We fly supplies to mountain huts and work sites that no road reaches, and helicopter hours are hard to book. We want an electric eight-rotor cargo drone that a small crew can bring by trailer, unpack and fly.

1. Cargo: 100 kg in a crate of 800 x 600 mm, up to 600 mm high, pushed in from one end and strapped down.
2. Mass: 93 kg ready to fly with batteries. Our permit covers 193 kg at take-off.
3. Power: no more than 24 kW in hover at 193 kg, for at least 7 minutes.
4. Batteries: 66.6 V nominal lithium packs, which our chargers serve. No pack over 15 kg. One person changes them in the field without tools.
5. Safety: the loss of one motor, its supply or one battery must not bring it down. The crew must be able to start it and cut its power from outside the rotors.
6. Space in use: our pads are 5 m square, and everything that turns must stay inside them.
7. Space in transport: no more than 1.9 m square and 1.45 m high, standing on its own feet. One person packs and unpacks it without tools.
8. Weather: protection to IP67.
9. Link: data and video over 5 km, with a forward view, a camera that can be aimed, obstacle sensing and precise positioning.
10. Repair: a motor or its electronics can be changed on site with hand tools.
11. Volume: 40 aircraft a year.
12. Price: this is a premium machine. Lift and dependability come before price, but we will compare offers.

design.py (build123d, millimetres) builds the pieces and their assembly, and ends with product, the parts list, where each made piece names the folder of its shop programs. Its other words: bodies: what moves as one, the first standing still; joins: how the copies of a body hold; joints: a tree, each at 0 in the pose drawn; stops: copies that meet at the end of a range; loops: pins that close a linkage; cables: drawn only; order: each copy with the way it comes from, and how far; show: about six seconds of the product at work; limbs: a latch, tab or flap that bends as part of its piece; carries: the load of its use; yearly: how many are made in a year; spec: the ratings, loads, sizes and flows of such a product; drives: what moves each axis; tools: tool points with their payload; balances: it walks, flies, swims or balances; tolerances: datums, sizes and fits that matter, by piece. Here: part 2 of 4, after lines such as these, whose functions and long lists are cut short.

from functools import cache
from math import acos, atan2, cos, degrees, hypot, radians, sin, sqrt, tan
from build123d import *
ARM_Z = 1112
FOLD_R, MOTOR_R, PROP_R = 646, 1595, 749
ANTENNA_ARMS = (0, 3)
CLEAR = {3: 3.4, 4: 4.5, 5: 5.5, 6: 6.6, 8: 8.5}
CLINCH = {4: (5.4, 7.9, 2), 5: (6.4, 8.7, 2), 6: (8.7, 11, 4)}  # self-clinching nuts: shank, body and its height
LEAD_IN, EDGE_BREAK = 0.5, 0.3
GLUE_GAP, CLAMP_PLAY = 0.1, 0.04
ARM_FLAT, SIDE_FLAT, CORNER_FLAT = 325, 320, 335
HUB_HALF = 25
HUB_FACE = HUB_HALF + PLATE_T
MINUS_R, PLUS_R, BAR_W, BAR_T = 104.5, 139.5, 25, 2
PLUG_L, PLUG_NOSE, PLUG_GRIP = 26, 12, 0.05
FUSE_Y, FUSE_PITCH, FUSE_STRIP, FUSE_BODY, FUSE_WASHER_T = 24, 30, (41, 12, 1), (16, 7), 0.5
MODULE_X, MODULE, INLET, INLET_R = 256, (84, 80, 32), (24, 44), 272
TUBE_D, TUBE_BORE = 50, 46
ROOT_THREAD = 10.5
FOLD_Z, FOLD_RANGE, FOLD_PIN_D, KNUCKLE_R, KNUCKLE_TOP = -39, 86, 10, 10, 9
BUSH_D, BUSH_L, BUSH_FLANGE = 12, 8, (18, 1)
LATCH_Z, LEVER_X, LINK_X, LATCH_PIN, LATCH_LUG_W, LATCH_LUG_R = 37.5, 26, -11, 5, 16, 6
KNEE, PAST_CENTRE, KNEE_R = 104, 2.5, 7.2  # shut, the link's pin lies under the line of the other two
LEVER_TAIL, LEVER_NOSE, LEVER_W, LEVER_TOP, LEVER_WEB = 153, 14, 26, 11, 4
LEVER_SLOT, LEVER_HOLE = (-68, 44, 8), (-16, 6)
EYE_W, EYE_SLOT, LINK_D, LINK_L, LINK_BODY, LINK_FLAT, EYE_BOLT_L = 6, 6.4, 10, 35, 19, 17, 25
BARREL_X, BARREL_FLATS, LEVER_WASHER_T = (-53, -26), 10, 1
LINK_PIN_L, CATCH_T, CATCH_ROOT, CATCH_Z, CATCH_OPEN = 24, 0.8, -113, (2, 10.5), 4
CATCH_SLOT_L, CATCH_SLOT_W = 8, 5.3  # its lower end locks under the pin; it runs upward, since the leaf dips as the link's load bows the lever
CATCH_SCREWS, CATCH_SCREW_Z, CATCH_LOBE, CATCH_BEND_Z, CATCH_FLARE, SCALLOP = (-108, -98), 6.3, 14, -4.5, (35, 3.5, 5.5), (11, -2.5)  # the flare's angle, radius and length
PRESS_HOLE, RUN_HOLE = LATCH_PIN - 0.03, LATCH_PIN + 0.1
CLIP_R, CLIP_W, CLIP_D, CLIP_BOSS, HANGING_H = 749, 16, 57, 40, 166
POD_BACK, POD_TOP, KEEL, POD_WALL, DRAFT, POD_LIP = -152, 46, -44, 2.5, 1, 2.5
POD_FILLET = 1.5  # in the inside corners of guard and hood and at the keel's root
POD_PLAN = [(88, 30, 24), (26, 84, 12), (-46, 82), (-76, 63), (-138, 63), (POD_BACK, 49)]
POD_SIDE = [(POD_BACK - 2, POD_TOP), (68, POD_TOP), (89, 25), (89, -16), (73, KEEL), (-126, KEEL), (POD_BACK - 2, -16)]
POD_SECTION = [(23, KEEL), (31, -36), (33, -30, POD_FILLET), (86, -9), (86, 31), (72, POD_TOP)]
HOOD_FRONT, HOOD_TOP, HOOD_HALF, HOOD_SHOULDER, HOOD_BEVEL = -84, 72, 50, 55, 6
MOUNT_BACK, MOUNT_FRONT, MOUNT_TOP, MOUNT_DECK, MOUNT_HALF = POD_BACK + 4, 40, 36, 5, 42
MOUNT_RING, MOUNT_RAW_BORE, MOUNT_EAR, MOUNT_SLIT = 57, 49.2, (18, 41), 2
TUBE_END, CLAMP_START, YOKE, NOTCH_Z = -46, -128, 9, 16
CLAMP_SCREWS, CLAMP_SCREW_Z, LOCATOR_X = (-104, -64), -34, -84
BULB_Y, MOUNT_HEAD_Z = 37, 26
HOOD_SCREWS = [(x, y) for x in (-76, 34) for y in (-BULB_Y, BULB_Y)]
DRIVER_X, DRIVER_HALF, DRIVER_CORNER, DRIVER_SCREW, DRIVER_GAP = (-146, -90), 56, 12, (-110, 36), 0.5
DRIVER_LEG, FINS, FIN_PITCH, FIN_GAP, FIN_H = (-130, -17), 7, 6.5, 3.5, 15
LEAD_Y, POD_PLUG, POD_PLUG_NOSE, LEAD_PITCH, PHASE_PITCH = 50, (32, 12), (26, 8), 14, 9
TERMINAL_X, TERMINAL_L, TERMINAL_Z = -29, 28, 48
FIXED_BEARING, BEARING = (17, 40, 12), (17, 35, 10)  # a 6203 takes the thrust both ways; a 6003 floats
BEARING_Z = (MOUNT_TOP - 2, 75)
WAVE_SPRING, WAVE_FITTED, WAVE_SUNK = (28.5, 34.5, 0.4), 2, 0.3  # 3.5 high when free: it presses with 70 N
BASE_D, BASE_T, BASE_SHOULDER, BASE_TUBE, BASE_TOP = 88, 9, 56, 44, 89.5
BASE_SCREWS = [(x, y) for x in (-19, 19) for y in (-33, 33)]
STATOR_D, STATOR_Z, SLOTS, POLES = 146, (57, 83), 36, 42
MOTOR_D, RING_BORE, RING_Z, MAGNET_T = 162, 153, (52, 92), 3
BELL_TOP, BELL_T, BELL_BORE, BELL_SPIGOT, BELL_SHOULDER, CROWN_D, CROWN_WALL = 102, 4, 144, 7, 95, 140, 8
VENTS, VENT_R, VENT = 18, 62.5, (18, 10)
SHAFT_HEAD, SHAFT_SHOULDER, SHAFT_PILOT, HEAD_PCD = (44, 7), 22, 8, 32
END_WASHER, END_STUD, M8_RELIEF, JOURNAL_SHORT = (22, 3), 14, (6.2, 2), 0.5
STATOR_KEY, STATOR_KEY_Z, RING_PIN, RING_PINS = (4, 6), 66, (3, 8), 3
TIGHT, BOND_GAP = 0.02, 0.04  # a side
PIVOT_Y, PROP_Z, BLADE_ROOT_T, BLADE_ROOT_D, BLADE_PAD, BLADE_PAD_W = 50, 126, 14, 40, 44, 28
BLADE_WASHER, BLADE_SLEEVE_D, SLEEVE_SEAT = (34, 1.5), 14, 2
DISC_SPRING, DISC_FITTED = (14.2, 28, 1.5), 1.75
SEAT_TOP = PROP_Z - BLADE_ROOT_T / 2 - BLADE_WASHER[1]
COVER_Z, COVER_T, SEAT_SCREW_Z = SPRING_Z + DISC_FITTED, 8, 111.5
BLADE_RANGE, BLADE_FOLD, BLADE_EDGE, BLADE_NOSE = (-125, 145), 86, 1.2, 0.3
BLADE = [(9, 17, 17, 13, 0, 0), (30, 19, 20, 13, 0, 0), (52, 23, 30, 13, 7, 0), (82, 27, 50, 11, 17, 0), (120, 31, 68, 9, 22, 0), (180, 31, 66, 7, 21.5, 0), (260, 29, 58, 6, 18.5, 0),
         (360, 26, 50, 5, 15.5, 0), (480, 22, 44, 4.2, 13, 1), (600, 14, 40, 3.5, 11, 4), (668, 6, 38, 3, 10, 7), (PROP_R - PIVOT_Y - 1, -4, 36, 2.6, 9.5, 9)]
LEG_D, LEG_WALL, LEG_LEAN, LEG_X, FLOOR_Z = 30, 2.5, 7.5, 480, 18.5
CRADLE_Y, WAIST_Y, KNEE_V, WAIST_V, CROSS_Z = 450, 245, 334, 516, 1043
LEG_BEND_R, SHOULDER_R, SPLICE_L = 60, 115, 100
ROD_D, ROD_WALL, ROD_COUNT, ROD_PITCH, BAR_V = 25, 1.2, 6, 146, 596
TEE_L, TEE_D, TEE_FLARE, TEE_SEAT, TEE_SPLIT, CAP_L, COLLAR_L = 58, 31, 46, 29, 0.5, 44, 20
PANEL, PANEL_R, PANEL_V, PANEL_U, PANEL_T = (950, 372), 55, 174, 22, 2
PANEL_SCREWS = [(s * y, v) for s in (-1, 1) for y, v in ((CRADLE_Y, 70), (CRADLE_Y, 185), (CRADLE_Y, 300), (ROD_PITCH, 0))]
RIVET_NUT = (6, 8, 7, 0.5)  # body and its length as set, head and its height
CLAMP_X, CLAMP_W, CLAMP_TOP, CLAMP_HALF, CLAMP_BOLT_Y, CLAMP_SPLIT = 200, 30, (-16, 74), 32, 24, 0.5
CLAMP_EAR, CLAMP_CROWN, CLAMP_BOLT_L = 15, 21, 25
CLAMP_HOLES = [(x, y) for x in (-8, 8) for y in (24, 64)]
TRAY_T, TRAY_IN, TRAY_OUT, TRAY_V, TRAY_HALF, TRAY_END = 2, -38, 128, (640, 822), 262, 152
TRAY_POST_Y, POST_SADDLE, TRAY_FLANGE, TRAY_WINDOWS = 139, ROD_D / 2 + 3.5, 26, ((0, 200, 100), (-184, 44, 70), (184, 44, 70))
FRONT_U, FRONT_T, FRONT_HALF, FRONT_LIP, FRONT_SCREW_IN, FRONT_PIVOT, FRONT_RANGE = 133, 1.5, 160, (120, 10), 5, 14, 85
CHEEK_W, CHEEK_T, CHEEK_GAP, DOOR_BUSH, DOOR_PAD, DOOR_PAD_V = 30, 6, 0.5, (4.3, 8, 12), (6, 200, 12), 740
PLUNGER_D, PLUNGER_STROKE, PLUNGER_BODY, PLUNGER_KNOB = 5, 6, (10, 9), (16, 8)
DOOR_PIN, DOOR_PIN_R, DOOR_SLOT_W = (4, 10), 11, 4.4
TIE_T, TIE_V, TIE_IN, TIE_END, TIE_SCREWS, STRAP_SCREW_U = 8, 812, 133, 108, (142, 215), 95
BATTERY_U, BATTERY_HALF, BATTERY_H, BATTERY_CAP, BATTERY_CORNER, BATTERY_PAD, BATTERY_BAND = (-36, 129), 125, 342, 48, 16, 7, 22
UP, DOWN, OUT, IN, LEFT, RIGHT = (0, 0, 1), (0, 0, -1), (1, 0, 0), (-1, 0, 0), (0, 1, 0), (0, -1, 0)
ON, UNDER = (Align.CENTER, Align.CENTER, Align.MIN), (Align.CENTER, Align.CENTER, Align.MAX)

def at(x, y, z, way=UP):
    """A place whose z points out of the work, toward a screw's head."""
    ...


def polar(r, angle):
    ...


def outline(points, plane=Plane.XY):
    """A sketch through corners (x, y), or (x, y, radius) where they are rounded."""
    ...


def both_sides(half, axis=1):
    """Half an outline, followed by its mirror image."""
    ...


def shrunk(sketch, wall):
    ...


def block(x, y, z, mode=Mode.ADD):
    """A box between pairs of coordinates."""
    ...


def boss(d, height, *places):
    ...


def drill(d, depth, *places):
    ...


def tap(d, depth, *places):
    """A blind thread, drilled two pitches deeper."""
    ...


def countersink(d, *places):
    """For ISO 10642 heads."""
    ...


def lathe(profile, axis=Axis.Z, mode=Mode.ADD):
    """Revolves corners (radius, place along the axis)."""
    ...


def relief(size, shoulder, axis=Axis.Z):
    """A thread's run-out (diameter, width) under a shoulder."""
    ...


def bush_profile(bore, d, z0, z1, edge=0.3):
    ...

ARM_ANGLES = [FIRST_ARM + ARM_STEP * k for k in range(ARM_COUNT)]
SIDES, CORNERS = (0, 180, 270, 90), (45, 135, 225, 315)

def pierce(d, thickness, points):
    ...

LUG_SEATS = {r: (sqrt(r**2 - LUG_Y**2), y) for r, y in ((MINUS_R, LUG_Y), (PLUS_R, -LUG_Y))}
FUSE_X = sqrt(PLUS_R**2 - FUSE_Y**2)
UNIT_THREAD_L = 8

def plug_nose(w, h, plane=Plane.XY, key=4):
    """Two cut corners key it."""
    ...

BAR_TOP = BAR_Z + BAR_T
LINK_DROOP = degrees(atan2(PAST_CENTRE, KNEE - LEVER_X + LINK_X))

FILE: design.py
@cache
def make_fold_bush():
    r = BUSH_D / 2 + TIGHT
    with BuildPart() as bush:
        lathe([(FOLD_PIN_D / 2, -BUSH_L), (r - 0.3, -BUSH_L), (r, 0.5 - BUSH_L), (r, 0), (BUSH_FLANGE[0] / 2, 0), (BUSH_FLANGE[0] / 2, BUSH_FLANGE[1]), (FOLD_PIN_D / 2, BUSH_FLANGE[1])])
    return bush.part


LEVER_CHANNEL = LATCH_LUG_W + 2 * LEVER_WASHER_T + 0.3
LEVER_HOLLOW = [(LEVER_NOSE + 5, LEVER_CHANNEL / 2), (10 - KNEE, LEVER_CHANNEL / 2, 3), (10 - KNEE, EYE_SLOT / 2), (-KNEE - 11, EYE_SLOT / 2, 3)]
CATCH_X, CATCH_SLOT_Z, CATCH_THREAD = LINK_X - LEVER_X, (CATCH_SLOT_L - CATCH_SLOT_W) / 2, 6.5
CATCH_THREADS = [at(x, LEVER_W / 2, CATCH_SCREW_Z, LEFT) for x in CATCH_SCREWS]


@cache
def make_latch_lever():
    """A channel that turns about the origin. Its knee takes the link's pin and lands on the inner sleeve."""
    web, foot = LEVER_TOP - LEVER_WEB, -PAST_CENTRE - KNEE_R
    side = [(LEVER_NOSE, LEVER_TOP, 2), (-LEVER_TAIL, LEVER_TOP, 1.5), (-LEVER_TAIL, web, 1.5), (-KNEE - 12, web - 2, 5.5), (-KNEE - 6.5, foot, 4), (-KNEE + 6.5, foot, 4), (-KNEE + 11, 2, 5.5),
            (-22, 2, 5.5), (-8, -6.5, 4), (3, -6.5, 4), (LEVER_NOSE, 2, 3)]
    with BuildPart() as lever:
        extrude(outline(side, Plane.XZ), LEVER_W / 2, both=True)
        extrude(outline(both_sides(LEVER_HOLLOW), Plane.XY.offset(web)), -LEVER_W, mode=Mode.SUBTRACT)
        with BuildSketch(Pos(LEVER_SLOT[0], 0, web)):
            SlotOverall(*LEVER_SLOT[1:])
        extrude(amount=LEVER_WEB, mode=Mode.SUBTRACT)
        drill(LEVER_HOLE[1], LEVER_WEB, (LEVER_HOLE[0], 0, LEVER_TOP))
        drill(PRESS_HOLE, LEVER_W, at(0, LEVER_W / 2, 0, LEFT), at(-KNEE, LEVER_W / 2, -PAST_CENTRE, LEFT))
        drill(SCALLOP[0], LEVER_W, at(CATCH_X, LEVER_W / 2, SCALLOP[1], LEFT))  # clears the link's pin
        tap(3, CATCH_THREAD, *CATCH_THREADS)
    return lever.part


CATCH_SIDE = [(CATCH_ROOT, CATCH_Z[1], 2), (CATCH_ROOT, CATCH_Z[0], 2), (CATCH_X - CATCH_LOBE, CATCH_Z[0], 4), (CATCH_X - CATCH_LOBE / 2, CATCH_BEND_Z + 1), (CATCH_X - CATCH_LOBE / 2, CATCH_BEND_Z),
              (CATCH_X + CATCH_LOBE / 2, CATCH_BEND_Z), (CATCH_X + CATCH_LOBE / 2, CATCH_Z[1], 4)]


@cache
def make_safety_catch():
    """As the lever shuts, the flare rides over the link's pin and the slot drops onto it, whatever the link's preload. A finger frees it with 4 N; a flare that stands off shows an open latch."""
    (angle, radius, length), face = CATCH_FLARE, LEVER_W / 2
    with BuildPart() as catch:
        extrude(outline(CATCH_SIDE, Plane.XZ.offset(-face)), -CATCH_T)
        with BuildSketch(Plane.YZ.offset(CATCH_X)):
            with BuildLine():
                bend = JernArc((face + CATCH_T / 2, CATCH_BEND_Z), (0, -1), radius + CATCH_T / 2, angle)
                PolarLine(bend @ 1, length, angle - 90)
            trace(line_width=CATCH_T)
        extrude(amount=CATCH_LOBE / 2, both=True)
        with BuildSketch(Plane.XZ.offset(-face)):
            with Locations((CATCH_X, CATCH_SLOT_Z)):
                SlotOverall(CATCH_SLOT_L, CATCH_SLOT_W, rotation=90)
        extrude(amount=-CATCH_T, mode=Mode.SUBTRACT)
        drill(CLEAR[3], CATCH_T, *[p * Pos(0, 0, CATCH_T) for p in CATCH_THREADS])
    return catch.part


LINK_NOSE, LINK_RELIEF, BARREL_THREAD = 5.5, (4.5, 2), 12
LINK_STUD = [(2.4, -LINK_L), (3, 0.6 - LINK_L), (3, -LINK_BODY), (LINK_D / 2 - LEAD_IN, -LINK_BODY), (LINK_D / 2, LEAD_IN - LINK_BODY)]


@cache
def make_latch_link():
    """Its eye is the origin; the far end is an M6 stud for the barrel."""
    with BuildPart() as link:
        lathe([(0, -LINK_L), *LINK_STUD, (LINK_D / 2, LINK_NOSE - LEAD_IN), (LINK_D / 2 - LEAD_IN, LINK_NOSE), (0, LINK_NOSE)], Axis.X)
        relief(LINK_RELIEF, -LINK_BODY, Axis.X)
        for s in (-1, 1):
            block((-LINK_FLAT, LINK_NOSE), (s * EYE_W / 2, s * LINK_D), (-LINK_D, LINK_D), Mode.SUBTRACT)
        drill(RUN_HOLE, EYE_W, at(0, EYE_W / 2, 0, LEFT))
    return link.part


@cache
def make_link_barrel():
    """M6 at one end and M5 at the other: a turn lengthens the pinned link by 0.2. Set to 1500 N, the lever shuts with 40 N."""
    with BuildPart() as barrel:
        with BuildSketch(Plane.YZ.offset(BARREL_X[0])):
            RegularPolygon(BARREL_FLATS / 2, 6, major_radius=False)
        extrude(amount=BARREL_X[1] - BARREL_X[0])
        drill(5, BARREL_X[1] - BARREL_X[0], at(BARREL_X[1], 0, 0, OUT))
        drill(6, BARREL_THREAD, at(BARREL_X[1], 0, 0, OUT))
    return barrel.part


@cache
def make_eye_bolt():
    """DIN 444 B, M5."""
    with BuildPart() as bolt:
        boss(12, EYE_W, at(0, -EYE_W / 2, 0, LEFT))
        boss(5, EYE_BOLT_L, at(0, 0, 0, OUT))
        drill(LATCH_PIN + 0.05, EYE_W, at(0, EYE_W / 2, 0, LEFT))
    return bolt.part


CLIP_EAR, CLIP_SLIT, CLIP_SCREW_Y = (12, 41), 2, 35


@cache
def make_antenna_clamp():
    with BuildPart() as clamp:
        with BuildSketch(Plane.YZ) as ring:
            Circle(CLIP_D / 2)
            Rectangle(14, CLIP_BOSS, align=(Align.CENTER, Align.MAX))
            Rectangle(CLIP_EAR[1], CLIP_EAR[0], align=(Align.MIN, Align.CENTER))
            fillet([v for v in ring.vertices() if abs(hypot(v.X, v.Y) - CLIP_D / 2) < 0.01 and v.X > -20], 3.5)
            Circle((TUBE_D + CLAMP_PLAY) / 2, mode=Mode.SUBTRACT)
            Rectangle(CLIP_EAR[1], CLIP_SLIT, align=(Align.MIN, Align.CENTER), mode=Mode.SUBTRACT)
        extrude(amount=CLIP_W / 2, both=True)
        drill(6, CLIP_BOSS, at(0, 0, -CLIP_BOSS, DOWN))
        drill(4, CLIP_EAR[0], at(0, CLIP_SCREW_Y, -CLIP_EAR[0] / 2, DOWN))
        drill(CLEAR[4], CLIP_EAR[0] / 2, at(0, CLIP_SCREW_Y, -CLIP_EAR[0] / 2, DOWN))
    return clamp.part


# ---- Pod ----
MOUNT_UNDER = MOUNT_TOP - MOUNT_DECK
DRIVER_THREADS = [at(DRIVER_SCREW[0], s * DRIVER_SCREW[1], MOUNT_TOP, DOWN) for s in (-1, 1)]
MOUNT_WAY, MOUNT_SPOT = 28, 11


def mount_section():
    """The extruded profile: tube ring, clamp ears and a deck with a screw bulb at each edge."""
    with BuildSketch(Plane.YZ.offset(MOUNT_BACK)) as section:
        bulb = BULB_Y - 5
        add(outline(both_sides([(MOUNT_HALF, MOUNT_TOP, 1), (MOUNT_HALF, MOUNT_HEAD_Z, 1), (bulb, MOUNT_HEAD_Z, 1), (bulb - 3, MOUNT_UNDER, 2), (16, MOUNT_UNDER, 2.5), (16, 0),
                                (MOUNT_EAR[0] / 2, 0), (MOUNT_EAR[0] / 2, -MOUNT_EAR[1], 1)], 0)))
        Circle(MOUNT_RING / 2)
        fillet([v for v in section.vertices() if abs(hypot(v.X, v.Y) - MOUNT_RING / 2) < 0.01 and abs(v.Y) > 1], 2)
        Circle(MOUNT_RAW_BORE / 2, mode=Mode.SUBTRACT)
    return section.sketch


@cache
def make_motor_mount():
    low = -MOUNT_EAR[1] - 8
    with BuildPart() as mount:
        extrude(mount_section(), MOUNT_FRONT - MOUNT_BACK)
        rear = [(MOUNT_BACK - 8, MOUNT_HEAD_Z - 0.5), (CLAMP_START, MOUNT_HEAD_Z - 0.5, 9.5), (CLAMP_START, -28), (CLAMP_START + 21, low), (MOUNT_BACK - 8, low)]
        notch = [(TUBE_END, low), (TUBE_END, NOTCH_Z, 9.5), (-YOKE, NOTCH_Z, 9.5), (-YOKE, low)]
        front = [(YOKE, low), (YOKE, NOTCH_Z, 9.5), (MOUNT_FRONT + 8, NOTCH_Z + 9), (MOUNT_FRONT + 8, low)]
        for cut in (rear, notch, front):
            extrude(outline(cut, Plane.XZ), MOUNT_HALF, both=True, mode=Mode.SUBTRACT)
        drill(TUBE_D + CLAMP_PLAY, TUBE_END - MOUNT_BACK, at(MOUNT_BACK, 0, 0, IN))
        block((MOUNT_BACK, TUBE_END), (-MOUNT_SLIT / 2, MOUNT_SLIT / 2), (low, 0), Mode.SUBTRACT)
        drill(5, MOUNT_EAR[0], *[at(x, MOUNT_EAR[0] / 2, CLAMP_SCREW_Z, LEFT) for x in CLAMP_SCREWS])
        drill(CLEAR[5], MOUNT_EAR[0] / 2, *[at(x, MOUNT_EAR[0] / 2, CLAMP_SCREW_Z, LEFT) for x in CLAMP_SCREWS])
        drill(FIXED_BEARING[1], MOUNT_TOP - BEARING_Z[0], (0, 0, MOUNT_TOP))  # the fixed bearing centres the motor
        drill(MOUNT_WAY, MOUNT_TOP, (0, 0, MOUNT_TOP))
        drill(CLEAR[6], MOUNT_TOP - MOUNT_HEAD_Z, *[(*p, MOUNT_TOP) for p in BASE_SCREWS])
        drill(MOUNT_SPOT, MOUNT_UNDER - MOUNT_HEAD_Z, *[(*p, MOUNT_UNDER) for p in BASE_SCREWS])
        drill(CLEAR[4], MOUNT_TOP - MOUNT_HEAD_Z, *[p.position for p in DRIVER_THREADS])
        drill(5, MOUNT_TOP, (LOCATOR_X, 0, MOUNT_TOP))
        drill(4, MOUNT_EAR[1], at(0, 0, -MOUNT_EAR[1], DOWN))
        drill(4, MOUNT_TOP - MOUNT_HEAD_Z, *[(*p, MOUNT_TOP) for p in HOOD_SCREWS])
    return mount.part


def facets(side, section, wall):
    """The body that a side view and half a section enclose."""
    with BuildPart() as body:
        extrude(shrunk(outline(side, Plane.XZ), wall), 200, both=True)
        extrude(shrunk(outline(both_sides(section, 0), Plane.YZ), wall), 200, both=True, mode=Mode.INTERSECT)
    return body.part


def pod_plan(wall):
    return shrunk(outline(both_sides(POD_PLAN)), wall)


@cache
def pod_body(way, wall=0):
    """The faceted pod above (1) or below (-1) its seam, which lies at the tube's axis; with a wall, the room inside it."""
    low, lean = POD_TOP / 2, 0.8
    side = [(POD_BACK - 2, low), (POD_BACK - 2, HOOD_SHOULDER), (HOOD_FRONT, HOOD_SHOULDER), (HOOD_FRONT + lean, low)]
    section = [(70, low), (70, HOOD_SHOULDER - HOOD_BEVEL), (HOOD_HALF, HOOD_SHOULDER)]
    with BuildPart() as body:
        add([facets(POD_SIDE, POD_SECTION, wall), facets(side, section, wall)])
        extrude(pod_plan(wall), way * (HOOD_TOP + 8), taper=DRAFT, mode=Mode.INTERSECT)
    return body.part


def pod_room(way):
    """The room in a shell. Every crease between its facets is rounded; the mouth at the seam stays square."""
    with BuildPart() as room:
        add(pod_body(way, POD_WALL))
        creases = []
        for edge in room.edges().filter_by(lambda e: way * e.center().Z > 1):
            a, b = (face.normal_at(edge @ 0.5) for face in room.faces() if edge in face.edges())
            if a.get_angle(b) > 2 * DRAFT:
                creases.append(edge)
        fillet(creases, POD_FILLET)
    return room.part


POD_NOTCH, POD_NOTCH_L = TUBE_D + 0.6, 14


@cache
def make_pod_guard():
    """A faceted tub with a keel, and a lip that enters the hood."""
    room = pod_room(-1)
    with BuildPart() as guard:
        add(pod_body(-1))
        extrude(pod_plan(POD_WALL / 2 + 0.1), POD_LIP)
        add(room, mode=Mode.SUBTRACT)
        extrude(room.faces().sort_by(Axis.Z)[-1], POD_LIP, mode=Mode.SUBTRACT)
        drill(POD_NOTCH, POD_NOTCH_L, at(POD_BACK, 0, 0, IN))
        block((POD_BACK, MOUNT_BACK), (-POD_NOTCH / 2, POD_NOTCH / 2), (0, POD_LIP), Mode.SUBTRACT)
        boss(18, -MOUNT_EAR[1] - KEEL, (0, 0, KEEL))
        countersink(4, at(0, 0, KEEL, DOWN))
        drill(CLEAR[4], 4, at(0, 0, KEEL, DOWN))
        drill(3, POD_WALL, at(-116, 15, KEEL, DOWN), at(-116, -15, KEEL, DOWN))  # drains
    return guard.part


def driver_plan(gap=0):
    back, half = DRIVER_X[0] - gap, DRIVER_HALF + gap
    return both_sides([(DRIVER_X[1] + gap, half), (back + DRIVER_CORNER, half), (back, half - DRIVER_CORNER)])


@cache
def make_pod_hood():
    """It goes on first and stays on: the speed controller drops in through its window, and the motor's plug through the slot."""
    with BuildPart() as hood:
        add(pod_body(1))
        add(pod_room(1), mode=Mode.SUBTRACT)
        extrude(pod_plan(POD_WALL / 2 - 0.1), POD_LIP + 0.2, mode=Mode.SUBTRACT)
        drill(POD_NOTCH, POD_NOTCH_L, at(POD_BACK, 0, 0, IN))
        with Locations(*[(*p, MOUNT_TOP) for p in HOOD_SCREWS]):
            Cone(4.8, 5, POD_TOP - MOUNT_TOP - 1, align=ON)
        drill(CLEAR[4], POD_TOP - MOUNT_TOP, *[(*p, POD_TOP) for p in HOOD_SCREWS])
        with BuildSketch(Plane.XY.offset(POD_TOP)):
            Circle(BASE_D / 2 + 1)
            with Locations((TERMINAL_X, 8 - LEAD_Y)):
                RectangleRounded(POD_PLUG[0] + 4, POD_PLUG[1] + 20, 3)
        extrude(amount=-POD_WALL, mode=Mode.SUBTRACT)
        extrude(outline(driver_plan(DRIVER_GAP), Plane.XY.offset(MOUNT_TOP)), HOOD_SHOULDER, mode=Mode.SUBTRACT)
    return hood.part


POD_SOCKETS = [Plane((DRIVER_X[1], s * LEAD_Y, 0), x_dir=(0, 0, s), z_dir=IN) for s in (1, -1)]  # supply, phases


@cache
def make_speed_controller():
    """Potted in a finned case, which is the pod's top and stands in the rotor's wash. A leg on each side of the mount has a socket."""
    (back, front), top = DRIVER_X, HOOD_TOP - HOOD_BEVEL
    side = [(back, MOUNT_TOP), (back, top), (back + HOOD_BEVEL, HOOD_TOP), (front - HOOD_BEVEL, HOOD_TOP), (front, top), (front, MOUNT_TOP)]
    section = [(DRIVER_HALF, MOUNT_TOP), (DRIVER_HALF, HOOD_SHOULDER - 2), (HOOD_HALF, HOOD_SHOULDER), (HOOD_HALF, top), (HOOD_HALF - HOOD_BEVEL, HOOD_TOP)]
    with BuildPart() as driver:
        add(facets(side, section, 0))
        extrude(outline(driver_plan()), HOOD_TOP, mode=Mode.INTERSECT)
        for s, socket in zip((1, -1), POD_SOCKETS):
            block((DRIVER_LEG[0], front), (s * (DRIVER_HALF - POD_PLUG[1]), s * DRIVER_HALF), (DRIVER_LEG[1], MOUNT_TOP))
            extrude(plug_nose(*POD_PLUG_NOSE, socket, 2), PLUG_NOSE, mode=Mode.SUBTRACT)
        with Locations(((back + front) / 2, 0, HOOD_TOP)):
            with GridLocations(FIN_PITCH, 0, FINS, 1):
                Box(FIN_GAP, 2 * DRIVER_HALF, FIN_H, align=UNDER, mode=Mode.SUBTRACT)
        drill(4, UNIT_THREAD_L, *DRIVER_THREADS)
    return driver.part


@cache
def make_pod_plug():
    """Its nose points to +z."""
    with BuildPart() as plug:
        with BuildSketch():
            RectangleRounded(*POD_PLUG, 3)
        extrude(amount=-PLUG_L)
        extrude(plug_nose(*[v + PLUG_GRIP for v in POD_PLUG_NOSE], key=2), PLUG_NOSE)
    return plug.part


# ---- Motor ----
BEARING_TOP, BELL_UNDER = BEARING_Z[1] + BEARING[2], BELL_TOP - BELL_T
FIXED_TOP, SPRING_TOP = BEARING_Z[0] + FIXED_BEARING[2], BEARING_TOP + WAVE_FITTED
BASE_R, FIXED_SEAT, FLOATING_SEAT, BORE_RELIEF = BASE_TUBE / 2 - BOND_GAP, (FIXED_BEARING[1] - 0.01) / 2, (BEARING[1] + 0.02) / 2, BEARING[1] / 2 + 0.25  # the seats are M7 and H7
BASE_OUTSIDE = [(BASE_R - LEAD_IN, BASE_TOP), (BASE_R, BASE_TOP - LEAD_IN), (BASE_R, BASE_SHOULDER), (BASE_R + 4, BASE_SHOULDER), (BASE_R + 4, MOUNT_TOP + BASE_T), (BASE_D / 2, MOUNT_TOP + BASE_T), (BASE_D / 2, MOUNT_TOP)]
BASE_INSIDE = [(FIXED_SEAT + LEAD_IN, MOUNT_TOP), (FIXED_SEAT, MOUNT_TOP + LEAD_IN), (FIXED_SEAT, FIXED_TOP), (BORE_RELIEF, FIXED_TOP), (BORE_RELIEF, BEARING_Z[1] - 2), (FLOATING_SEAT, BEARING_Z[1] - 1),
               (FLOATING_SEAT, SPRING_TOP), (WAVE_SPRING[0] / 2, SPRING_TOP), (WAVE_SPRING[0] / 2, BASE_TOP)]
SPACER = (BEARING[0] + 0.1, SHAFT_SHOULDER, BEARING_Z[1] - FIXED_TOP)  # between the inner rings
SPIGOT = RING_BORE / 2 - BOND_GAP
BELL_LOW = RING_Z[1] - BELL_SPIGOT
KEY_SEAT, KEY_HOLE = at(BASE_TUBE / 2 + 1.8, 0, STATOR_KEY_Z, OUT), STATOR_KEY[0] - 0.03
RING_PIN_SEATS = [Rot(0, 0, 360 * k / RING_PINS) * at(MOTOR_D / 2, 0, BELL_LOW + BELL_SPIGOT / 2, OUT) for k in range(RING_PINS)]
BELL_CROWN = [(CROWN_D / 2 - 1, BELL_TOP), (CROWN_D / 2, BELL_TOP - 1), (CROWN_D / 2, BELL_SHOULDER), (MOTOR_D / 2 - 1.5, BELL_SHOULDER), (MOTOR_D / 2, BELL_SHOULDER - 1.5)]
BELL_RIM = [(MOTOR_D / 2, RING_Z[1]), (SPIGOT, RING_Z[1]), (SPIGOT, BELL_LOW + LEAD_IN), (SPIGOT - LEAD_IN, BELL_LOW)]
BELL_INSIDE = [(BELL_BORE / 2, BELL_LOW), (BELL_BORE / 2, BELL_SHOULDER - BELL_T), (CROWN_D / 2 - CROWN_WALL, BELL_SHOULDER - BELL_T), (CROWN_D / 2 - CROWN_WALL, BELL_UNDER), (BEARING[0] / 2, BELL_UNDER), (BEARING[0] / 2, BELL_TOP)]
HEAD_HOLES = [polar(HEAD_PCD / 2, a) for a in CORNERS]
JOURNAL, PILOT_R, SHAFT_TOP, HEAD_LOW = (BEARING[0] + 0.005) / 2, BEARING[0] / 2 - 0.015, BELL_TOP + SHAFT_PILOT, BELL_UNDER - SHAFT_HEAD[1]  # the journals are k5
JOURNAL_END, SHAFT_WAIST = BEARING_Z[0] + JOURNAL_SHORT, (BEARING[0] - 0.1, FIXED_TOP + 1, BEARING_Z[1] - 1)
SHAFT_JOURNAL = [(JOURNAL - LEAD_IN, JOURNAL_END), (JOURNAL, JOURNAL_END + LEAD_IN), (JOURNAL, SHAFT_WAIST[1]), (SHAFT_WAIST[0] / 2, SHAFT_WAIST[1]), (SHAFT_WAIST[0] / 2, SHAFT_WAIST[2] - 1), (JOURNAL, SHAFT_WAIST[2]), (JOURNAL, BEARING_TOP)]
SHAFT_COLLAR = [(SHAFT_SHOULDER / 2, BEARING_TOP), (SHAFT_SHOULDER / 2, HEAD_LOW), (SHAFT_HEAD[0] / 2, HEAD_LOW), (SHAFT_HEAD[0] / 2, BELL_UNDER)]
SHAFT_NOSE = [(PILOT_R - LEAD_IN, SHAFT_TOP), (PILOT_R, SHAFT_TOP - LEAD_IN), (PILOT_R, BELL_UNDER)]


@cache
def make_motor_base():
    """Bearing tube and flange. The stator is bonded to the tube, and clocked and keyed by a pin."""
    with BuildPart() as base:
        lathe(BASE_OUTSIDE + BASE_INSIDE)
        drill(6, BASE_T, *[(*p, MOUNT_TOP + BASE_T) for p in BASE_SCREWS])
        drill(KEY_HOLE, 10, KEY_SEAT)
    return base.part


@cache
def make_bearing_spacer():
    with BuildPart() as spacer:
        lathe(bush_profile(*SPACER[:2], 0, SPACER[2]))
    return spacer.part


@cache
def make_wave_spring():
    """Three waves that press the floating bearing's outer ring; their crests are drawn into the base's lip."""
    bore, d, thick = WAVE_SPRING
    rise = (WAVE_FITTED + WAVE_SUNK - thick) / 2
    rims = [Edge.make_spline([Vector(*polar(r, a), rise * (1 + cos(radians(3 * a)))) for a in range(0, 360, 10)], periodic=True) for r in (bore / 2, d / 2)]
    with BuildPart() as spring:
        add(Solid.extrude(Face.make_surface_from_curves(*rims), (0, 0, thick)))
    return spring.part


@cache
def make_stator():
    """36 wound and potted teeth on a spoked carrier, with the sealed terminal block of the three phases."""
    low, high = STATOR_Z
    with BuildPart() as stator:
        with BuildSketch(Plane.XY.offset(low)):
            Circle(STATOR_D / 2)
            with PolarLocations(STATOR_D / 2, SLOTS):
                Rectangle(8, 2.5, mode=Mode.SUBTRACT)
            Circle(50, mode=Mode.SUBTRACT)
            with PolarLocations(37, 6):
                Rectangle(30, 5)
        extrude(amount=high - low)
        lathe([(53, low - 4, 2), (69, low - 4, 2), (69, high + 4, 2), (53, high + 4, 2)])
        boss(BASE_TUBE + 8, high - BASE_SHOULDER, (0, 0, BASE_SHOULDER))
        drill(BASE_TUBE, BASE_TOP, (0, 0, BASE_TOP))
        block((0, BASE_TUBE / 2 + 2), (-STATOR_KEY[0] / 2 - 0.03, STATOR_KEY[0] / 2 + 0.03), (BASE_SHOULDER, high), Mode.SUBTRACT)
        block((TERMINAL_X - TERMINAL_L / 2, TERMINAL_X + TERMINAL_L / 2), (-LEAD_Y - POD_PLUG[1] / 2, -LEAD_Y + POD_PLUG[1] / 2), (TERMINAL_Z, low))
    return stator.part


@cache
def make_magnet_ring():
    with BuildPart() as ring:
        lathe(bush_profile(RING_BORE, MOTOR_D, *RING_Z, 1))
        with BuildSketch(Plane.XY.offset(STATOR_Z[0] - 1)):
            with PolarLocations((RING_BORE - MAGNET_T) / 2 + 0.25, POLES):
                Rectangle(MAGNET_T + 0.5, 9)
        extrude(amount=STATOR_Z[1] - STATOR_Z[0] + 2)
        drill(RING_PIN[0], RING_PIN[1], *RING_PIN_SEATS)
    return ring.part


@cache
def make_motor_bell():
    """The ribs between the crown's slots are the vanes of a fan, which draws air up past the potted windings."""
    with BuildPart() as bell:
        lathe(BELL_CROWN + BELL_RIM + BELL_INSIDE)
        with BuildSketch(Plane.XY.offset(BELL_TOP)):
            with PolarLocations(VENT_R, VENTS):
                SlotOverall(*VENT)
        extrude(amount=BELL_LOW - BELL_TOP, mode=Mode.SUBTRACT)
        drill(CLEAR[5], BELL_T, *[(*p, BELL_TOP) for p in HEAD_HOLES])
        drill(RING_PIN[0], 12, *RING_PIN_SEATS)
    return bell.part


SHAFT_END = BEARING_Z[0] - END_STUD
SHAFT_STUD = [(3.2, SHAFT_END), (4, SHAFT_END + 0.8), (4, JOURNAL_END)]


@cache
def make_motor_shaft():
    """The head takes the bell and the blade seat. The journal ends short, so the M8 locknut clamps both inner rings and the spacer, and none of its force passes the balls.
    The waist guides the rotor within 0.05 while the magnets come over the stator."""
    with BuildPart() as shaft:
        lathe([(0, SHAFT_END), *SHAFT_STUD, *SHAFT_JOURNAL, *SHAFT_COLLAR, *SHAFT_NOSE[::-1], (0, SHAFT_TOP)])
        relief(M8_RELIEF, JOURNAL_END)
        drill(5, SHAFT_HEAD[1], *[(*p, BELL_UNDER) for p in HEAD_HOLES])
    return shaft.part


@cache
def make_end_washer():
    with BuildPart() as washer:
        lathe(bush_profile(CLEAR[8], END_WASHER[0], 0, END_WASHER[1]))
    return washer.part


# ---- Propeller ----
PIVOTS, SEAT_COUNTERBORE = [(0, -PIVOT_Y), (0, PIVOT_Y)], 9.5


def bridge(end, waist, middle=0):
    """Two round ends joined by a narrower bar."""
    with BuildSketch() as plan:
        Rectangle(waist, 2 * PIVOT_Y)
        with Locations(*PIVOTS):
            Circle(end / 2)
        if middle:
            Circle(middle / 2)
        fillet([v for v in plan.vertices() if abs(abs(v.X) - waist / 2) < 0.01], 7)
    return plan.sketch

@cache
def make_blade_seat():
    height = SEAT_TOP - BELL_TOP
    with BuildPart() as seat:
        extrude(bridge(BLADE_WASHER[0], 20, 46), height)
        pierce(BEARING[0], height, [(0, 0)])
        pierce(CLEAR[5], height, HEAD_HOLES)
        drill(SEAT_COUNTERBORE, SEAT_TOP - SEAT_SCREW_Z, *[(*p, height) for p in HEAD_HOLES])
        pierce(8, height, PIVOTS)
        drill(BLADE_SLEEVE_D, SLEEVE_SEAT, *[(*p, height) for p in PIVOTS])
    return seat.part


COVER_HOLES, COVER_HOLE_D = [(0, y) for y in (-21, 0, 21)], 13


@cache
def make_blade_cover():
    with BuildPart() as cover:
        extrude(bridge(BLADE_ROOT_D + 2, 28), COVER_T)
        pierce(COVER_HOLE_D, COVER_T, COVER_HOLES)
        pierce(CLEAR[8], COVER_T, PIVOTS)
        countersink(8, *[(*p, COVER_T) for p in PIVOTS])
        drill(BLADE_SLEEVE_D, SLEEVE_SEAT, *[at(*p, 0, DOWN) for p in PIVOTS])
    return cover.part


BLADE_SLEEVE = (CLEAR[8], BLADE_SLEEVE_D - 0.04, COVER_Z - SEAT_TOP + 2 * SLEEVE_SEAT)  # the bolt clamps the cover onto it


@cache
def make_blade_sleeve():
    with BuildPart() as sleeve:
        lathe(bush_profile(*BLADE_SLEEVE[:2], 0, BLADE_SLEEVE[2]))
    return sleeve.part


@cache
def make_blade_washer():
    with BuildPart() as washer:
        boss(*BLADE_WASHER, (0, 0, 0))
        pierce(BLADE_SLEEVE_D + 0.2, BLADE_WASHER[1], [(0, 0)])
    return washer.part


@cache
def make_disc_spring():
    """As fitted: 0.4 flatter than when it is free."""
    bore, d, t = DISC_SPRING
    with BuildPart() as spring:
        lathe([(d / 2, 0), (d / 2, t), (bore / 2, DISC_FITTED), (bore / 2, DISC_FITTED - t)])
    return spring.part


def blade_stations(count=30):
    """Rows at even steps, on curves that pass through those of BLADE and never overshoot them."""
    rates = [[(v - u) / (b[0] - a[0]) for u, v in zip(a, b)] for a, b in zip(BLADE, BLADE[1:])]
    slopes = [rates[0], *([2 * p * q / (p + q) if p * q > 0 else 0 for p, q in zip(a, b)] for a, b in zip(rates, rates[1:])), rates[-1]]
    rows = []
    for i in range(count):
        y = BLADE[0][0] + (BLADE[-1][0] - BLADE[0][0]) * i / (count - 1)
        k = max(j for j in range(len(rates)) if BLADE[j][0] <= y)
        h = BLADE[k + 1][0] - BLADE[k][0]
        t = (y - BLADE[k][0]) / h
        rows.append([(1 + 2 * t) * (1 - t) ** 2 * a + t * (1 - t) ** 2 * h * p + t * t * (3 - 2 * t) * b + t * t * (t - 1) * h * q for a, b, p, q in zip(BLADE[k], BLADE[k + 1], slopes[k], slopes[k + 1])])
    return rows


AEROFOIL = [(0, 0), (0.04, 0.42), (0.14, 0.8), (0.32, 1), (0.55, 0.86), (0.8, 0.45), (1, 0)]  # share of the chord, share of the thickness


def blade_section(row, up):
    y, lead, trail, thick, angle, droop = row
    camber = min(max(y - BLADE_PAD, 0) / 70, 1) * 0.25
    with BuildSketch(Plane.XZ.offset(-y)) as section:
        with BuildLine():
            skins = [[(x := u * (lead + trail) - lead, up * (s * BLADE_EDGE / 2 + (s / 2 + camber) * t * (thick - BLADE_EDGE) - x * tan(radians(angle)) - droop)) for u, t in AEROFOIL] for s in (1, -1)]
            Spline(*skins[0])
            ThreePointArc(skins[0][-1], (Vector(skins[0][-1]) + skins[1][-1]) / 2 + (BLADE_NOSE, 0), skins[1][-1])
            Spline(*skins[1][::-1])
            ThreePointArc(skins[1][0], (Vector(skins[0][0]) + skins[1][0]) / 2 - (BLADE_NOSE, 0), skins[0][0])
        make_face()
    return section.sketch


def blade(up):
    """A bought carbon blade, whose fibres loop round a bonded steel bush. Pivot at the origin, span along y, leading edge toward -x."""
    with BuildPart() as shape:
        with BuildSketch() as pad:
            Circle(BLADE_ROOT_D / 2)
            with Locations((0, (BLADE_PAD - 10) / 2)):
                SlotCenterToCenter(BLADE_PAD - 10, BLADE_PAD_W, rotation=90)
        extrude(amount=1, both=True)
        for s in (-1, 1):
            extrude(pad.sketch.moved(Pos(0, 0, s)), s * (BLADE_ROOT_T / 2 - 1), taper=4)
        loft([blade_section(row, up) for row in blade_stations()])
        drill(BLADE_SLEEVE_D + 0.02, BLADE_ROOT_T, (0, 0, BLADE_ROOT_T / 2))
    return shape.part


@cache
def make_upper_blade():
    return blade(1)


@cache
def make_lower_blade():
    """The mirror image, for the inverted motors: it blows toward the side away from its motor."""
    return blade(-1)


# ---- Legs and cradle ----
LEG = Pos(LEG_X, 0, FLOOR_Z) * Rot(0, -LEG_LEAN, 0)
CROSS_V = (CROSS_Z - FLOOR_Z) / cos(radians(LEG_LEAN))
ROD_Y = [ROD_PITCH * (k - (ROD_COUNT - 1) / 2) for k in range(ROD_COUNT)]
LEG_HALF = [(LEG * Pos(0, y, v)).position for y, v in ((CRADLE_Y, 0), (CRADLE_Y, KNEE_V), (WAIST_Y, WAIST_V), (WAIST_Y, CROSS_V))] + [Vector(0, WAIST_Y, CROSS_Z)]
LEG_PATH = [Vector(p.X, -p.Y, p.Z) for p in LEG_HALF[::-1]] + LEG_HALF
LEG_RADII = [SHOULDER_R, *[LEG_BEND_R] * 6, SHOULDER_R]
# place, diameter, depth
LEG_HOLES = ([(at(LEG_X + LEG_D / 2, y, FLOOR_Z, OUT), CLEAR[5], LEG_D) for y in ROD_Y]
             + [(LEG * at(0, s * (WAIST_Y + LEG_D / 2), BAR_V, (0, s, 0)), CLEAR[5], LEG_D) for s in (-1, 1)]
             + [(LEG * at(LEG_D / 2, s * WAIST_Y, TIE_V, OUT), CLEAR[4], LEG_D) for s in (-1, 1)]
             + [(LEG * at(LEG_D / 2, y, v, OUT), RIVET_NUT[0], 4) for y, v in PANEL_SCREWS])


@cache
def make_leg_frame():
    """One tube from under the hub down to the cradle and back."""
    with BuildPart() as leg:
        with BuildLine() as path:
            FilletPolyline(*LEG_PATH, radius=LEG_RADII)
        with BuildSketch(Plane(LEG_PATH[0], z_dir=OUT)):
            Circle(LEG_D / 2)
            Circle(LEG_D / 2 - LEG_WALL, mode=Mode.SUBTRACT)
        sweep(path=path.line)
        for place, d, depth in LEG_HOLES:
            drill(d, depth, place)
    return leg.part


SPLICE, SPLICE_LEAD = (18, LEG_D - 2 * LEG_WALL - 0.3), 1


@cache
def make_leg_splice():
    """Bonded into one frame; the other slides onto it under the hub."""
    with BuildPart() as splice:
        lathe(bush_profile(*SPLICE, -SPLICE_L / 2, SPLICE_L / 2, SPLICE_LEAD))
    return splice.part


CLAMP_RISE = ARM_Z - HUB_FACE - CROSS_Z
CLAMP_THREADS = [at(x, y, CLAMP_RISE) for x, y in CLAMP_HOLES]
CAP_THREADS, CAP_THREAD = [at(0, y, CLAMP_SPLIT, DOWN) for y in (-CLAMP_BOLT_Y, CLAMP_BOLT_Y)], 12


@cache
def make_leg_clamp():
    """A saddle that is open below, so the finished cradle is lifted into it. Origin on the tube's axis, y toward the middle of the hub."""
    foot = CLAMP_RISE - CLAMP_EAR
    side = [(CLAMP_TOP[0], CLAMP_RISE), (-CLAMP_HALF, foot - 6, 6), (-CLAMP_HALF, CLAMP_SPLIT), (CLAMP_HALF, CLAMP_SPLIT), (CLAMP_HALF, foot, 8), (CLAMP_TOP[1], foot, 3), (CLAMP_TOP[1], CLAMP_RISE)]
    with BuildPart() as clamp:
        extrude(outline(side, Plane.YZ), CLAMP_W / 2, both=True)
        drill(LEG_D + CLAMP_PLAY, CLAMP_W, at(CLAMP_W / 2, 0, 0, OUT))
        tap(5, ROOT_THREAD, *CLAMP_THREADS)
        tap(6, CAP_THREAD, *CAP_THREADS)
    return clamp.part


@cache
def make_clamp_cap():
    """A bolt on one side, and a bolt or a cam lever on the other, draw it onto the tube."""
    side = [(CLAMP_HALF, -CLAMP_SPLIT), (CLAMP_HALF, -CLAMP_EAR, 1), (CLAMP_EAR - 0.5, -CLAMP_EAR, 5.5), (8, -CLAMP_CROWN, 6)]
    with BuildPart() as cap:
        extrude(outline(both_sides(side, 0), Plane.YZ), CLAMP_W / 2, both=True)
        drill(LEG_D + CLAMP_PLAY, CLAMP_W, at(CLAMP_W / 2, 0, 0, OUT))
        drill(CLEAR[6], CLAMP_EAR, *[(0, y, 0) for y in (-CLAMP_BOLT_Y, CLAMP_BOLT_Y)])
    return cap.part


@cache
def make_cam_lever():
    """Its M6 stud points to -z, and its handle hangs in line with it."""
    with BuildPart() as lever:
        lathe([(0, -CLAMP_BOLT_L), (3, -CLAMP_BOLT_L), (3, 0), (7, 0), (7, 4), (0, 4)])
        handle = [(-6, 3.5), (6, 3.5), (10, 13, 6), (5, 46, 24), (8, 70, 1.5), (3, 71, 1.5), (-3, 46, 24), (-10, 15, 8)]
        extrude(outline(handle, Plane.XZ), 8, both=True)
    return lever.part


TEE_PROFILE = [(TEE_D / 2 - LEAD_IN, TEE_L), (TEE_D / 2, TEE_L - LEAD_IN), (TEE_D / 2, 22), (TEE_FLARE / 2, 12), (TEE_FLARE / 2, TEE_SPLIT)]
TEE_SOCKET = [(ROD_D / 2 + GLUE_GAP + LEAD_IN, TEE_L), (ROD_D / 2 + GLUE_GAP, TEE_L - LEAD_IN), (ROD_D / 2 + GLUE_GAP, TEE_SEAT)]


@cache
def make_tee():
    """A saddle for the leg tube, which lies along y, and a socket along x for a rod."""
    with BuildPart() as tee:
        lathe([(2.5, TEE_SPLIT), (2.5, TEE_SEAT), *TEE_SOCKET[::-1], *TEE_PROFILE], Axis.X)
        Box(2 * TEE_L, TEE_FLARE, 2 * FLOOR_Z, mode=Mode.INTERSECT)
        drill(LEG_D, TEE_FLARE, at(0, TEE_FLARE / 2, 0, LEFT))
    return tee.part


def cap_section():
    """An extruded half shell with a land for the bolt's head."""
    with BuildSketch(Plane.XZ) as section:
        Circle(FLOOR_Z)
        with Locations((-FLOOR_Z, 0)):
            Rectangle(6, 11, align=(Align.MIN, Align.CENTER))
        Circle(LEG_D / 2, mode=Mode.SUBTRACT)
        with Locations((-TEE_SPLIT, 0)):
            Rectangle(LEG_D, 2 * LEG_D, align=(Align.MIN, Align.CENTER), mode=Mode.SUBTRACT)
    return section.sketch


def half_shell(length, screw):
    with BuildPart() as cap:
        extrude(cap_section(), length / 2, both=True)
        drill(CLEAR[screw], FLOOR_Z, at(-FLOOR_Z, 0, 0, IN))
    return cap.part


@cache
def make_tee_cap():
    return half_shell(CAP_L, 5)


@cache
def make_tray_collar():
    return half_shell(COLLAR_L, 4)


def rod(half, holes=()):
    with BuildPart() as tube:
        with BuildSketch(Plane.YZ):
            Circle(ROD_D / 2)
            Circle(ROD_D / 2 - ROD_WALL, mode=Mode.SUBTRACT)
        extrude(amount=half, both=True)
        for x in holes:
            drill(CLEAR[5], ROD_D, (x, 0, ROD_D / 2))
    return tube.part


@cache
def make_floor_rod():
    return rod(LEG_X - TEE_SEAT)


@cache
def make_battery_bar():
    return rod(WAIST_Y - TEE_SEAT, (-TRAY_POST_Y, TRAY_POST_Y))


PANEL_HOLES = [(y, v - PANEL_V) for y, v in PANEL_SCREWS]


@cache
def make_side_panel():
    with BuildPart() as panel:
        with BuildSketch():
            RectangleRounded(*PANEL, PANEL_R)
        extrude(amount=PANEL_T)
        pierce(CLEAR[4], PANEL_T, PANEL_HOLES)
    return panel.part


@cache
def make_saddle(tube, height, d, screw, recess=0):
    """A spacer that sits on a tube along x through the origin."""
    with BuildPart() as saddle:
        boss(d, height, (0, 0, 0))
        drill(tube, 2 * d, at(d, 0, 0, OUT))
        drill(CLEAR[screw], height, (0, 0, height))
        if recess:
            drill(recess, tube / 2 + 1, at(0, 0, 0, DOWN))
    return saddle.part


@cache
def make_tray_post():
    return make_saddle(ROD_D, TRAY_V[0] - BAR_V, 18, 5)


TRAY_BEND, TRAY_BACK = 2 * TRAY_T, TRAY_IN + 8
PIVOT_U, PIVOT_V, CHEEK_U, CHEEK_Y = FRONT_U - FRONT_PIVOT, TRAY_V[0] + FRONT_PIVOT, FRONT_U - CHEEK_W, TRAY_END + CHEEK_GAP
FLOOR_U = PIVOT_U - 8  # the floor ends short of the door's foot
TRAY_FLOOR = [(TRAY_IN + TRAY_BEND, TRAY_END - TRAY_BEND - 3), (TRAY_BACK, TRAY_END - TRAY_BEND - 3), (TRAY_BACK, TRAY_END - TRAY_BEND), (FLOOR_U, TRAY_END - TRAY_BEND)]
# an end of the tray: a flange along the floor, and a strap behind the door's cheek that hangs the floor's outer edge from the tie
TRAY_STRAP = [(TRAY_BACK, TRAY_V[0] + TRAY_BEND), (FLOOR_U, TRAY_V[0] + TRAY_BEND), (FLOOR_U, TRAY_V[0] + TRAY_BEND + 2), (TRAY_OUT, TRAY_V[0] + TRAY_BEND + 2, 4), (TRAY_OUT, TRAY_V[1] - 2, 4),
              (STRAP_SCREW_U - 8, TRAY_V[1] - 2, 4), (STRAP_SCREW_U - 8, TIE_V - 8, 4), (CHEEK_U, TIE_V - 28, 8), (CHEEK_U, TRAY_V[0] + TRAY_FLANGE, 8), (TRAY_BACK, TRAY_V[0] + TRAY_FLANGE, 4)]
STRAP_HOLES = [(STRAP_SCREW_U, TIE_V, CLEAR[4]), (PIVOT_U, TIE_V, PLUNGER_D + 0.5)]
TRAY_WINDOW_V = (TRAY_V[0] + TRAY_V[1]) / 2 - 4
TRAY_FLOOR_WINDOW = (42, 70, 170)


def door_slot(plane=Plane.XY):
    """The way of a cheek's pin round the pivot. It has room to spare when the door is shut, and its far end stops the open door."""
    spare, play = 3, degrees((DOOR_SLOT_W - DOOR_PIN[0]) / 2 / DOOR_PIN_R)
    with BuildSketch(plane) as slot:
        with BuildLine() as way:
            CenterArc((PIVOT_U, PIVOT_V), DOOR_PIN_R, 180 + spare, play - spare - FRONT_RANGE)
        SlotArc(way.edge(), DOOR_SLOT_W)
    return slot.sketch


@cache
def make_battery_tray():
    """Floor, inner wall with windows, and two ends."""
    low, high = TRAY_V
    with BuildPart() as tray:
        extrude(outline(both_sides(TRAY_FLOOR), Plane.XY.offset(low)), TRAY_T)
        bend = [(TRAY_IN, low, TRAY_BEND), (TRAY_IN + 10, low), (TRAY_IN + 10, low + TRAY_T), (TRAY_IN + TRAY_T, low + TRAY_T, TRAY_T), (TRAY_IN + TRAY_T, high), (TRAY_IN, high)]
        extrude(outline(bend, Plane.XZ), TRAY_FLOOR[0][1], both=True)
        extrude(outline(both_sides([(TRAY_HALF, low + TRAY_BEND + 2, 4), (TRAY_HALF, high, 4)], 0), Plane.YZ.offset(TRAY_IN)), TRAY_T)
        ends = [(TRAY_END, low, TRAY_BEND), (TRAY_END, low + 10), (TRAY_END - TRAY_T, low + 10), (TRAY_END - TRAY_T, low + TRAY_T, TRAY_T)]
        extrude(outline(both_sides(ends, 0), Plane.YZ.offset(TRAY_BACK)), FLOOR_U - TRAY_BACK)
        for y in (TRAY_END - TRAY_T, -TRAY_END):
            extrude(outline(TRAY_STRAP, Plane.XZ.offset(y)), TRAY_T)
        with BuildSketch(Plane.YZ.offset(TRAY_IN)):
            for y, w, h in TRAY_WINDOWS:
                with Locations((y, TRAY_WINDOW_V)):
                    SlotOverall(max(w, h), min(w, h), rotation=90 * (h > w))
        extrude(amount=TRAY_T, mode=Mode.SUBTRACT)
        with BuildSketch(Pos(TRAY_FLOOR_WINDOW[0], 0, low)):
            RectangleRounded(*TRAY_FLOOR_WINDOW[1:], 20)
        extrude(amount=TRAY_T, mode=Mode.SUBTRACT)
        drill(CLEAR[5], TRAY_T, *[(0, s * TRAY_POST_Y, low + TRAY_T) for s in (-1, 1)])
        drill(CLEAR[4], TRAY_T, *[at(TRAY_IN, s * y, TIE_V, IN) for s in (-1, 1) for y in TIE_SCREWS])
        for u, v, d in [*STRAP_HOLES, (PIVOT_U, PIVOT_V, CLINCH[4][0])]:
            drill(d, 2 * TRAY_END, at(u, TRAY_END, v, LEFT))
        extrude(door_slot(Plane.XZ), TRAY_END, both=True, mode=Mode.SUBTRACT)
    return tray.part


CHEEK_SCREW_V = (TRAY_V[0] + FRONT_SCREW_IN, TRAY_V[1] - FRONT_SCREW_IN)
FRONT_HOLES = [(s * (CHEEK_Y + CHEEK_T / 2), v) for s in (-1, 1) for v in CHEEK_SCREW_V]
LIP_RELIEF = 2 * FRONT_T + 1
FRONT_FACE = [(FRONT_HALF, TRAY_V[0], 2), (FRONT_HALF, TRAY_V[1], 2), (FRONT_LIP[0] + 2, TRAY_V[1]), (FRONT_LIP[0] + 2, TRAY_V[1] - LIP_RELIEF)]


@cache
def make_tray_front():
    """The door. Shut, its lip lies in the pack's groove and holds it down."""
    face, top = FRONT_U + FRONT_T, TRAY_V[1]
    lip = [(face, top - LIP_RELIEF), (face, top, 2 * FRONT_T), (face - FRONT_LIP[1], top), (face - FRONT_LIP[1], top - FRONT_T), (FRONT_U, top - FRONT_T, FRONT_T), (FRONT_U, top - LIP_RELIEF)]
    with BuildPart() as front:
        extrude(outline(both_sides(FRONT_FACE, 0), Plane.YZ.offset(FRONT_U)), FRONT_T)
        extrude(outline(lip, Plane.XZ), FRONT_LIP[0], both=True)
        drill(CLEAR[3], FRONT_T, *[at(face, y, v, OUT) for y, v in FRONT_HOLES])
    return front.part


CHEEK_THREADS, CHEEK_THREAD = [at(FRONT_U, 0, v, OUT) for v in CHEEK_SCREW_V], 7.5
PLUNGER_SEAT = at(PIVOT_U, CHEEK_T / 2, TIE_V, LEFT)
DOOR_PIN_SEAT, DOOR_PIN_HOLE = at(PIVOT_U - DOOR_PIN_R, CHEEK_T / 2, PIVOT_V, LEFT), DOOR_PIN[0] - 0.03


@cache
def make_door_cheek():
    """It turns on a bush at its foot, beside its stop pin, and carries a plunger at its head."""
    with BuildPart() as cheek:
        extrude(outline([(CHEEK_U, TRAY_V[0], 4), (FRONT_U, TRAY_V[0]), (FRONT_U, TRAY_V[1]), (CHEEK_U, TRAY_V[1], 4)], Plane.XZ), CHEEK_T / 2, both=True)
        drill(DOOR_BUSH[1] + 0.3, CHEEK_T, at(PIVOT_U, CHEEK_T / 2, PIVOT_V, LEFT))
        drill(8, CHEEK_T, PLUNGER_SEAT)
        drill(DOOR_PIN_HOLE, CHEEK_T, DOOR_PIN_SEAT)
        tap(3, CHEEK_THREAD, *CHEEK_THREADS)
    return cheek.part


DOOR_BUSH_L = CHEEK_T + 2 * CHEEK_GAP


@cache
def make_door_bush():
    bore, d, flange = DOOR_BUSH
    with BuildPart() as bush:
        lathe([(bore / 2, 0), (d / 2, 0), (d / 2, DOOR_BUSH_L), (flange / 2, DOOR_BUSH_L), (flange / 2, DOOR_BUSH_L + 1), (bore / 2, DOOR_BUSH_L + 1)])
    return bush.part


@cache
def make_door_pad():
    """Squeezed by a third, it presses the pack on the inner wall with 100 N."""
    with BuildPart() as pad:
        Box(*DOOR_PAD, align=(Align.MAX, Align.CENTER, Align.CENTER))
    return pad.part


@cache
def make_plunger_body():
    """Its M8 thread points to -z. The spring inside it pushes the pin out."""
    with BuildPart() as body:
        with BuildSketch():
            RegularPolygon(PLUNGER_BODY[0] / 2, 6, major_radius=False)
        extrude(amount=PLUNGER_BODY[1])
        boss(8, CHEEK_T, (0, 0, -CHEEK_T))
        drill(PLUNGER_D + 0.05, PLUNGER_BODY[1] + CHEEK_T, (0, 0, PLUNGER_BODY[1]))
    return body.part


@cache
def make_plunger_pin():
    r, tip, neck, (knob, height) = PLUNGER_D / 2, -CHEEK_T - PLUNGER_STROKE, PLUNGER_BODY[1], PLUNGER_KNOB
    with BuildPart() as pin:
        lathe([(0, tip), (r - 0.8, tip), (r, tip + 0.8), (r, neck), (knob / 2 - 3, neck), (knob / 2, neck + height / 2), (knob / 2, neck + height, 2), (0, neck + height)])
    return pin.part


TIE_BACK = TRAY_IN + TRAY_T
TIE_THREADS = [at(TIE_BACK, y, 0, IN) for y in TIE_SCREWS] + [at(STRAP_SCREW_U, TRAY_END - TRAY_T, 0, LEFT)]


@cache
def make_tray_tie():
    """Holds the tray's top and its strap to the leg tube, and guides the pack's end with 1 mm of play. Nothing overhangs the pack."""
    edge = TRAY_END - TRAY_T
    with BuildPart() as tie:
        with BuildSketch():
            add(outline([(TIE_BACK, TIE_IN), (TIE_END - 8, TIE_IN, 6), (TIE_END, TIE_IN + 4, 2), (TIE_END, edge, 2), (76, edge, 20), (-TEE_SPLIT, WAIST_Y - 21), (-TEE_SPLIT, TRAY_HALF + 2, 1), (TIE_BACK, TRAY_HALF + 2, 2)]))
            add(outline([(TIE_BACK + 17, TIE_IN + 10, 6), (70, TIE_IN + 10, 6), (TIE_BACK + 17, WAIST_Y - 21, 6)]), mode=Mode.SUBTRACT)
            with Locations((0, WAIST_Y)):
                Circle(LEG_D / 2, mode=Mode.SUBTRACT)
        extrude(amount=TIE_T / 2, both=True)
        tap(4, 10, *TIE_THREADS)
        drill(4, -TIE_BACK, at(TIE_BACK, WAIST_Y, 0, IN))
    return tie.part


@cache
def make_battery():
    """Stands on z = 0, with a cap on a rim, a handle, a pad at each end and a groove for the door's lip."""
    def plan(inset, z=0):
        u0, u1, half, c = BATTERY_U[0] + inset, BATTERY_U[1] - inset, BATTERY_HALF - inset, BATTERY_CORNER
        return outline(both_sides([(u0, half - c), (u0 + c, half), (u1 - c, half), (u1, half - c)]), Plane.XY.offset(z))

    middle, pad = sum(BATTERY_U) / 2, TIE_V + TIE_T / 2 - TRAY_V[0] - TRAY_T
    with BuildPart() as battery:
        extrude(plan(0), BATTERY_H - BATTERY_CAP)
        extrude(plan(4), BATTERY_H)
        chamfer(battery.edges().group_by(Axis.Z)[-1] + battery.edges().group_by(Axis.Z)[0], 5)
        extrude(plan(-2, BATTERY_H - BATTERY_CAP), -BATTERY_BAND)
        block((middle - 42, middle + 42), (-BATTERY_HALF - BATTERY_PAD, BATTERY_HALF + BATTERY_PAD), (6, pad))
        block((BATTERY_U[1] - 6, BATTERY_U[1]), (-BATTERY_HALF, BATTERY_HALF), (pad + 3, pad + 10), Mode.SUBTRACT)
        block((middle - 34, middle + 34), (-92, 92), (BATTERY_H - 12, BATTERY_H), Mode.SUBTRACT)
        handle = [(74, BATTERY_H - 12), (74, BATTERY_H + 20, 12)]
        extrude(outline(both_sides(handle, 0), Plane.YZ.offset(middle)), 11, both=True)
        extrude(outline(both_sides([(60, BATTERY_H - 12), (60, BATTERY_H + 9, 6)], 0), Plane.YZ.offset(middle)), 11, both=True, mode=Mode.SUBTRACT)
        for s in (-1, 1):
            block((middle - 24, middle + 24), (s * (BATTERY_HALF - 3), s * BATTERY_HALF), (pad + 4, pad + 87), Mode.SUBTRACT)
    return battery.part


# ---- Where each copy lies ----
HUB = Pos(0, 0, ARM_Z)
HUB_FLOOR = HUB * Pos(0, 0, -HUB_HALF)
ARMS = [HUB * Rot(0, 0, a) for a in ARM_ANGLES]
FOLDS = [arm * Pos(FOLD_R, 0, 0) for arm in ARMS]
PODS = [arm * Pos(MOTOR_R, 0, 0) * Rot(0 if k % 2 else 180, 0, 0) for k, arm in enumerate(ARMS)]
LEVERS = [fold * Pos(LEVER_X, 0, LATCH_Z) for fold in FOLDS]
LINKS = [fold * Pos(LINK_X, 0, LATCH_Z) * Rot(0, -LINK_DROOP, 0) for fold in FOLDS]
BLADE_AXES = [pod * Rot(0, 0, a) * Pos(0, PIVOT_Y, 0) for pod in PODS for a in (0, 180)]
CLIPS = [ARMS[k] * Pos(CLIP_R, 0, 0) for k in ANTENNA_ARMS]
SIDE_WALLS = [HUB * Rot(0, 0, a) * Pos(SIDE_FLAT, 0, 0) for a in SIDES]
EARS = [HUB * Rot(0, 0, a) * Pos(CORNER_FLAT, 0, 0) for a in CORNERS]
MODULES = [HUB_FLOOR * Rot(0, 0, a) * Pos(MODULE_X, 0, 0) for a in SIDES[:2]]
LUGS = [HUB * Rot(0, 0, a) * Pos(*LUG_SEATS[r], BAR_TOP) for a in SIDES[:2] for r in (MINUS_R, PLUS_R)]
FUSES = [arm * Pos(FUSE_X, FUSE_Y, BAR_TOP) for arm in ARMS]
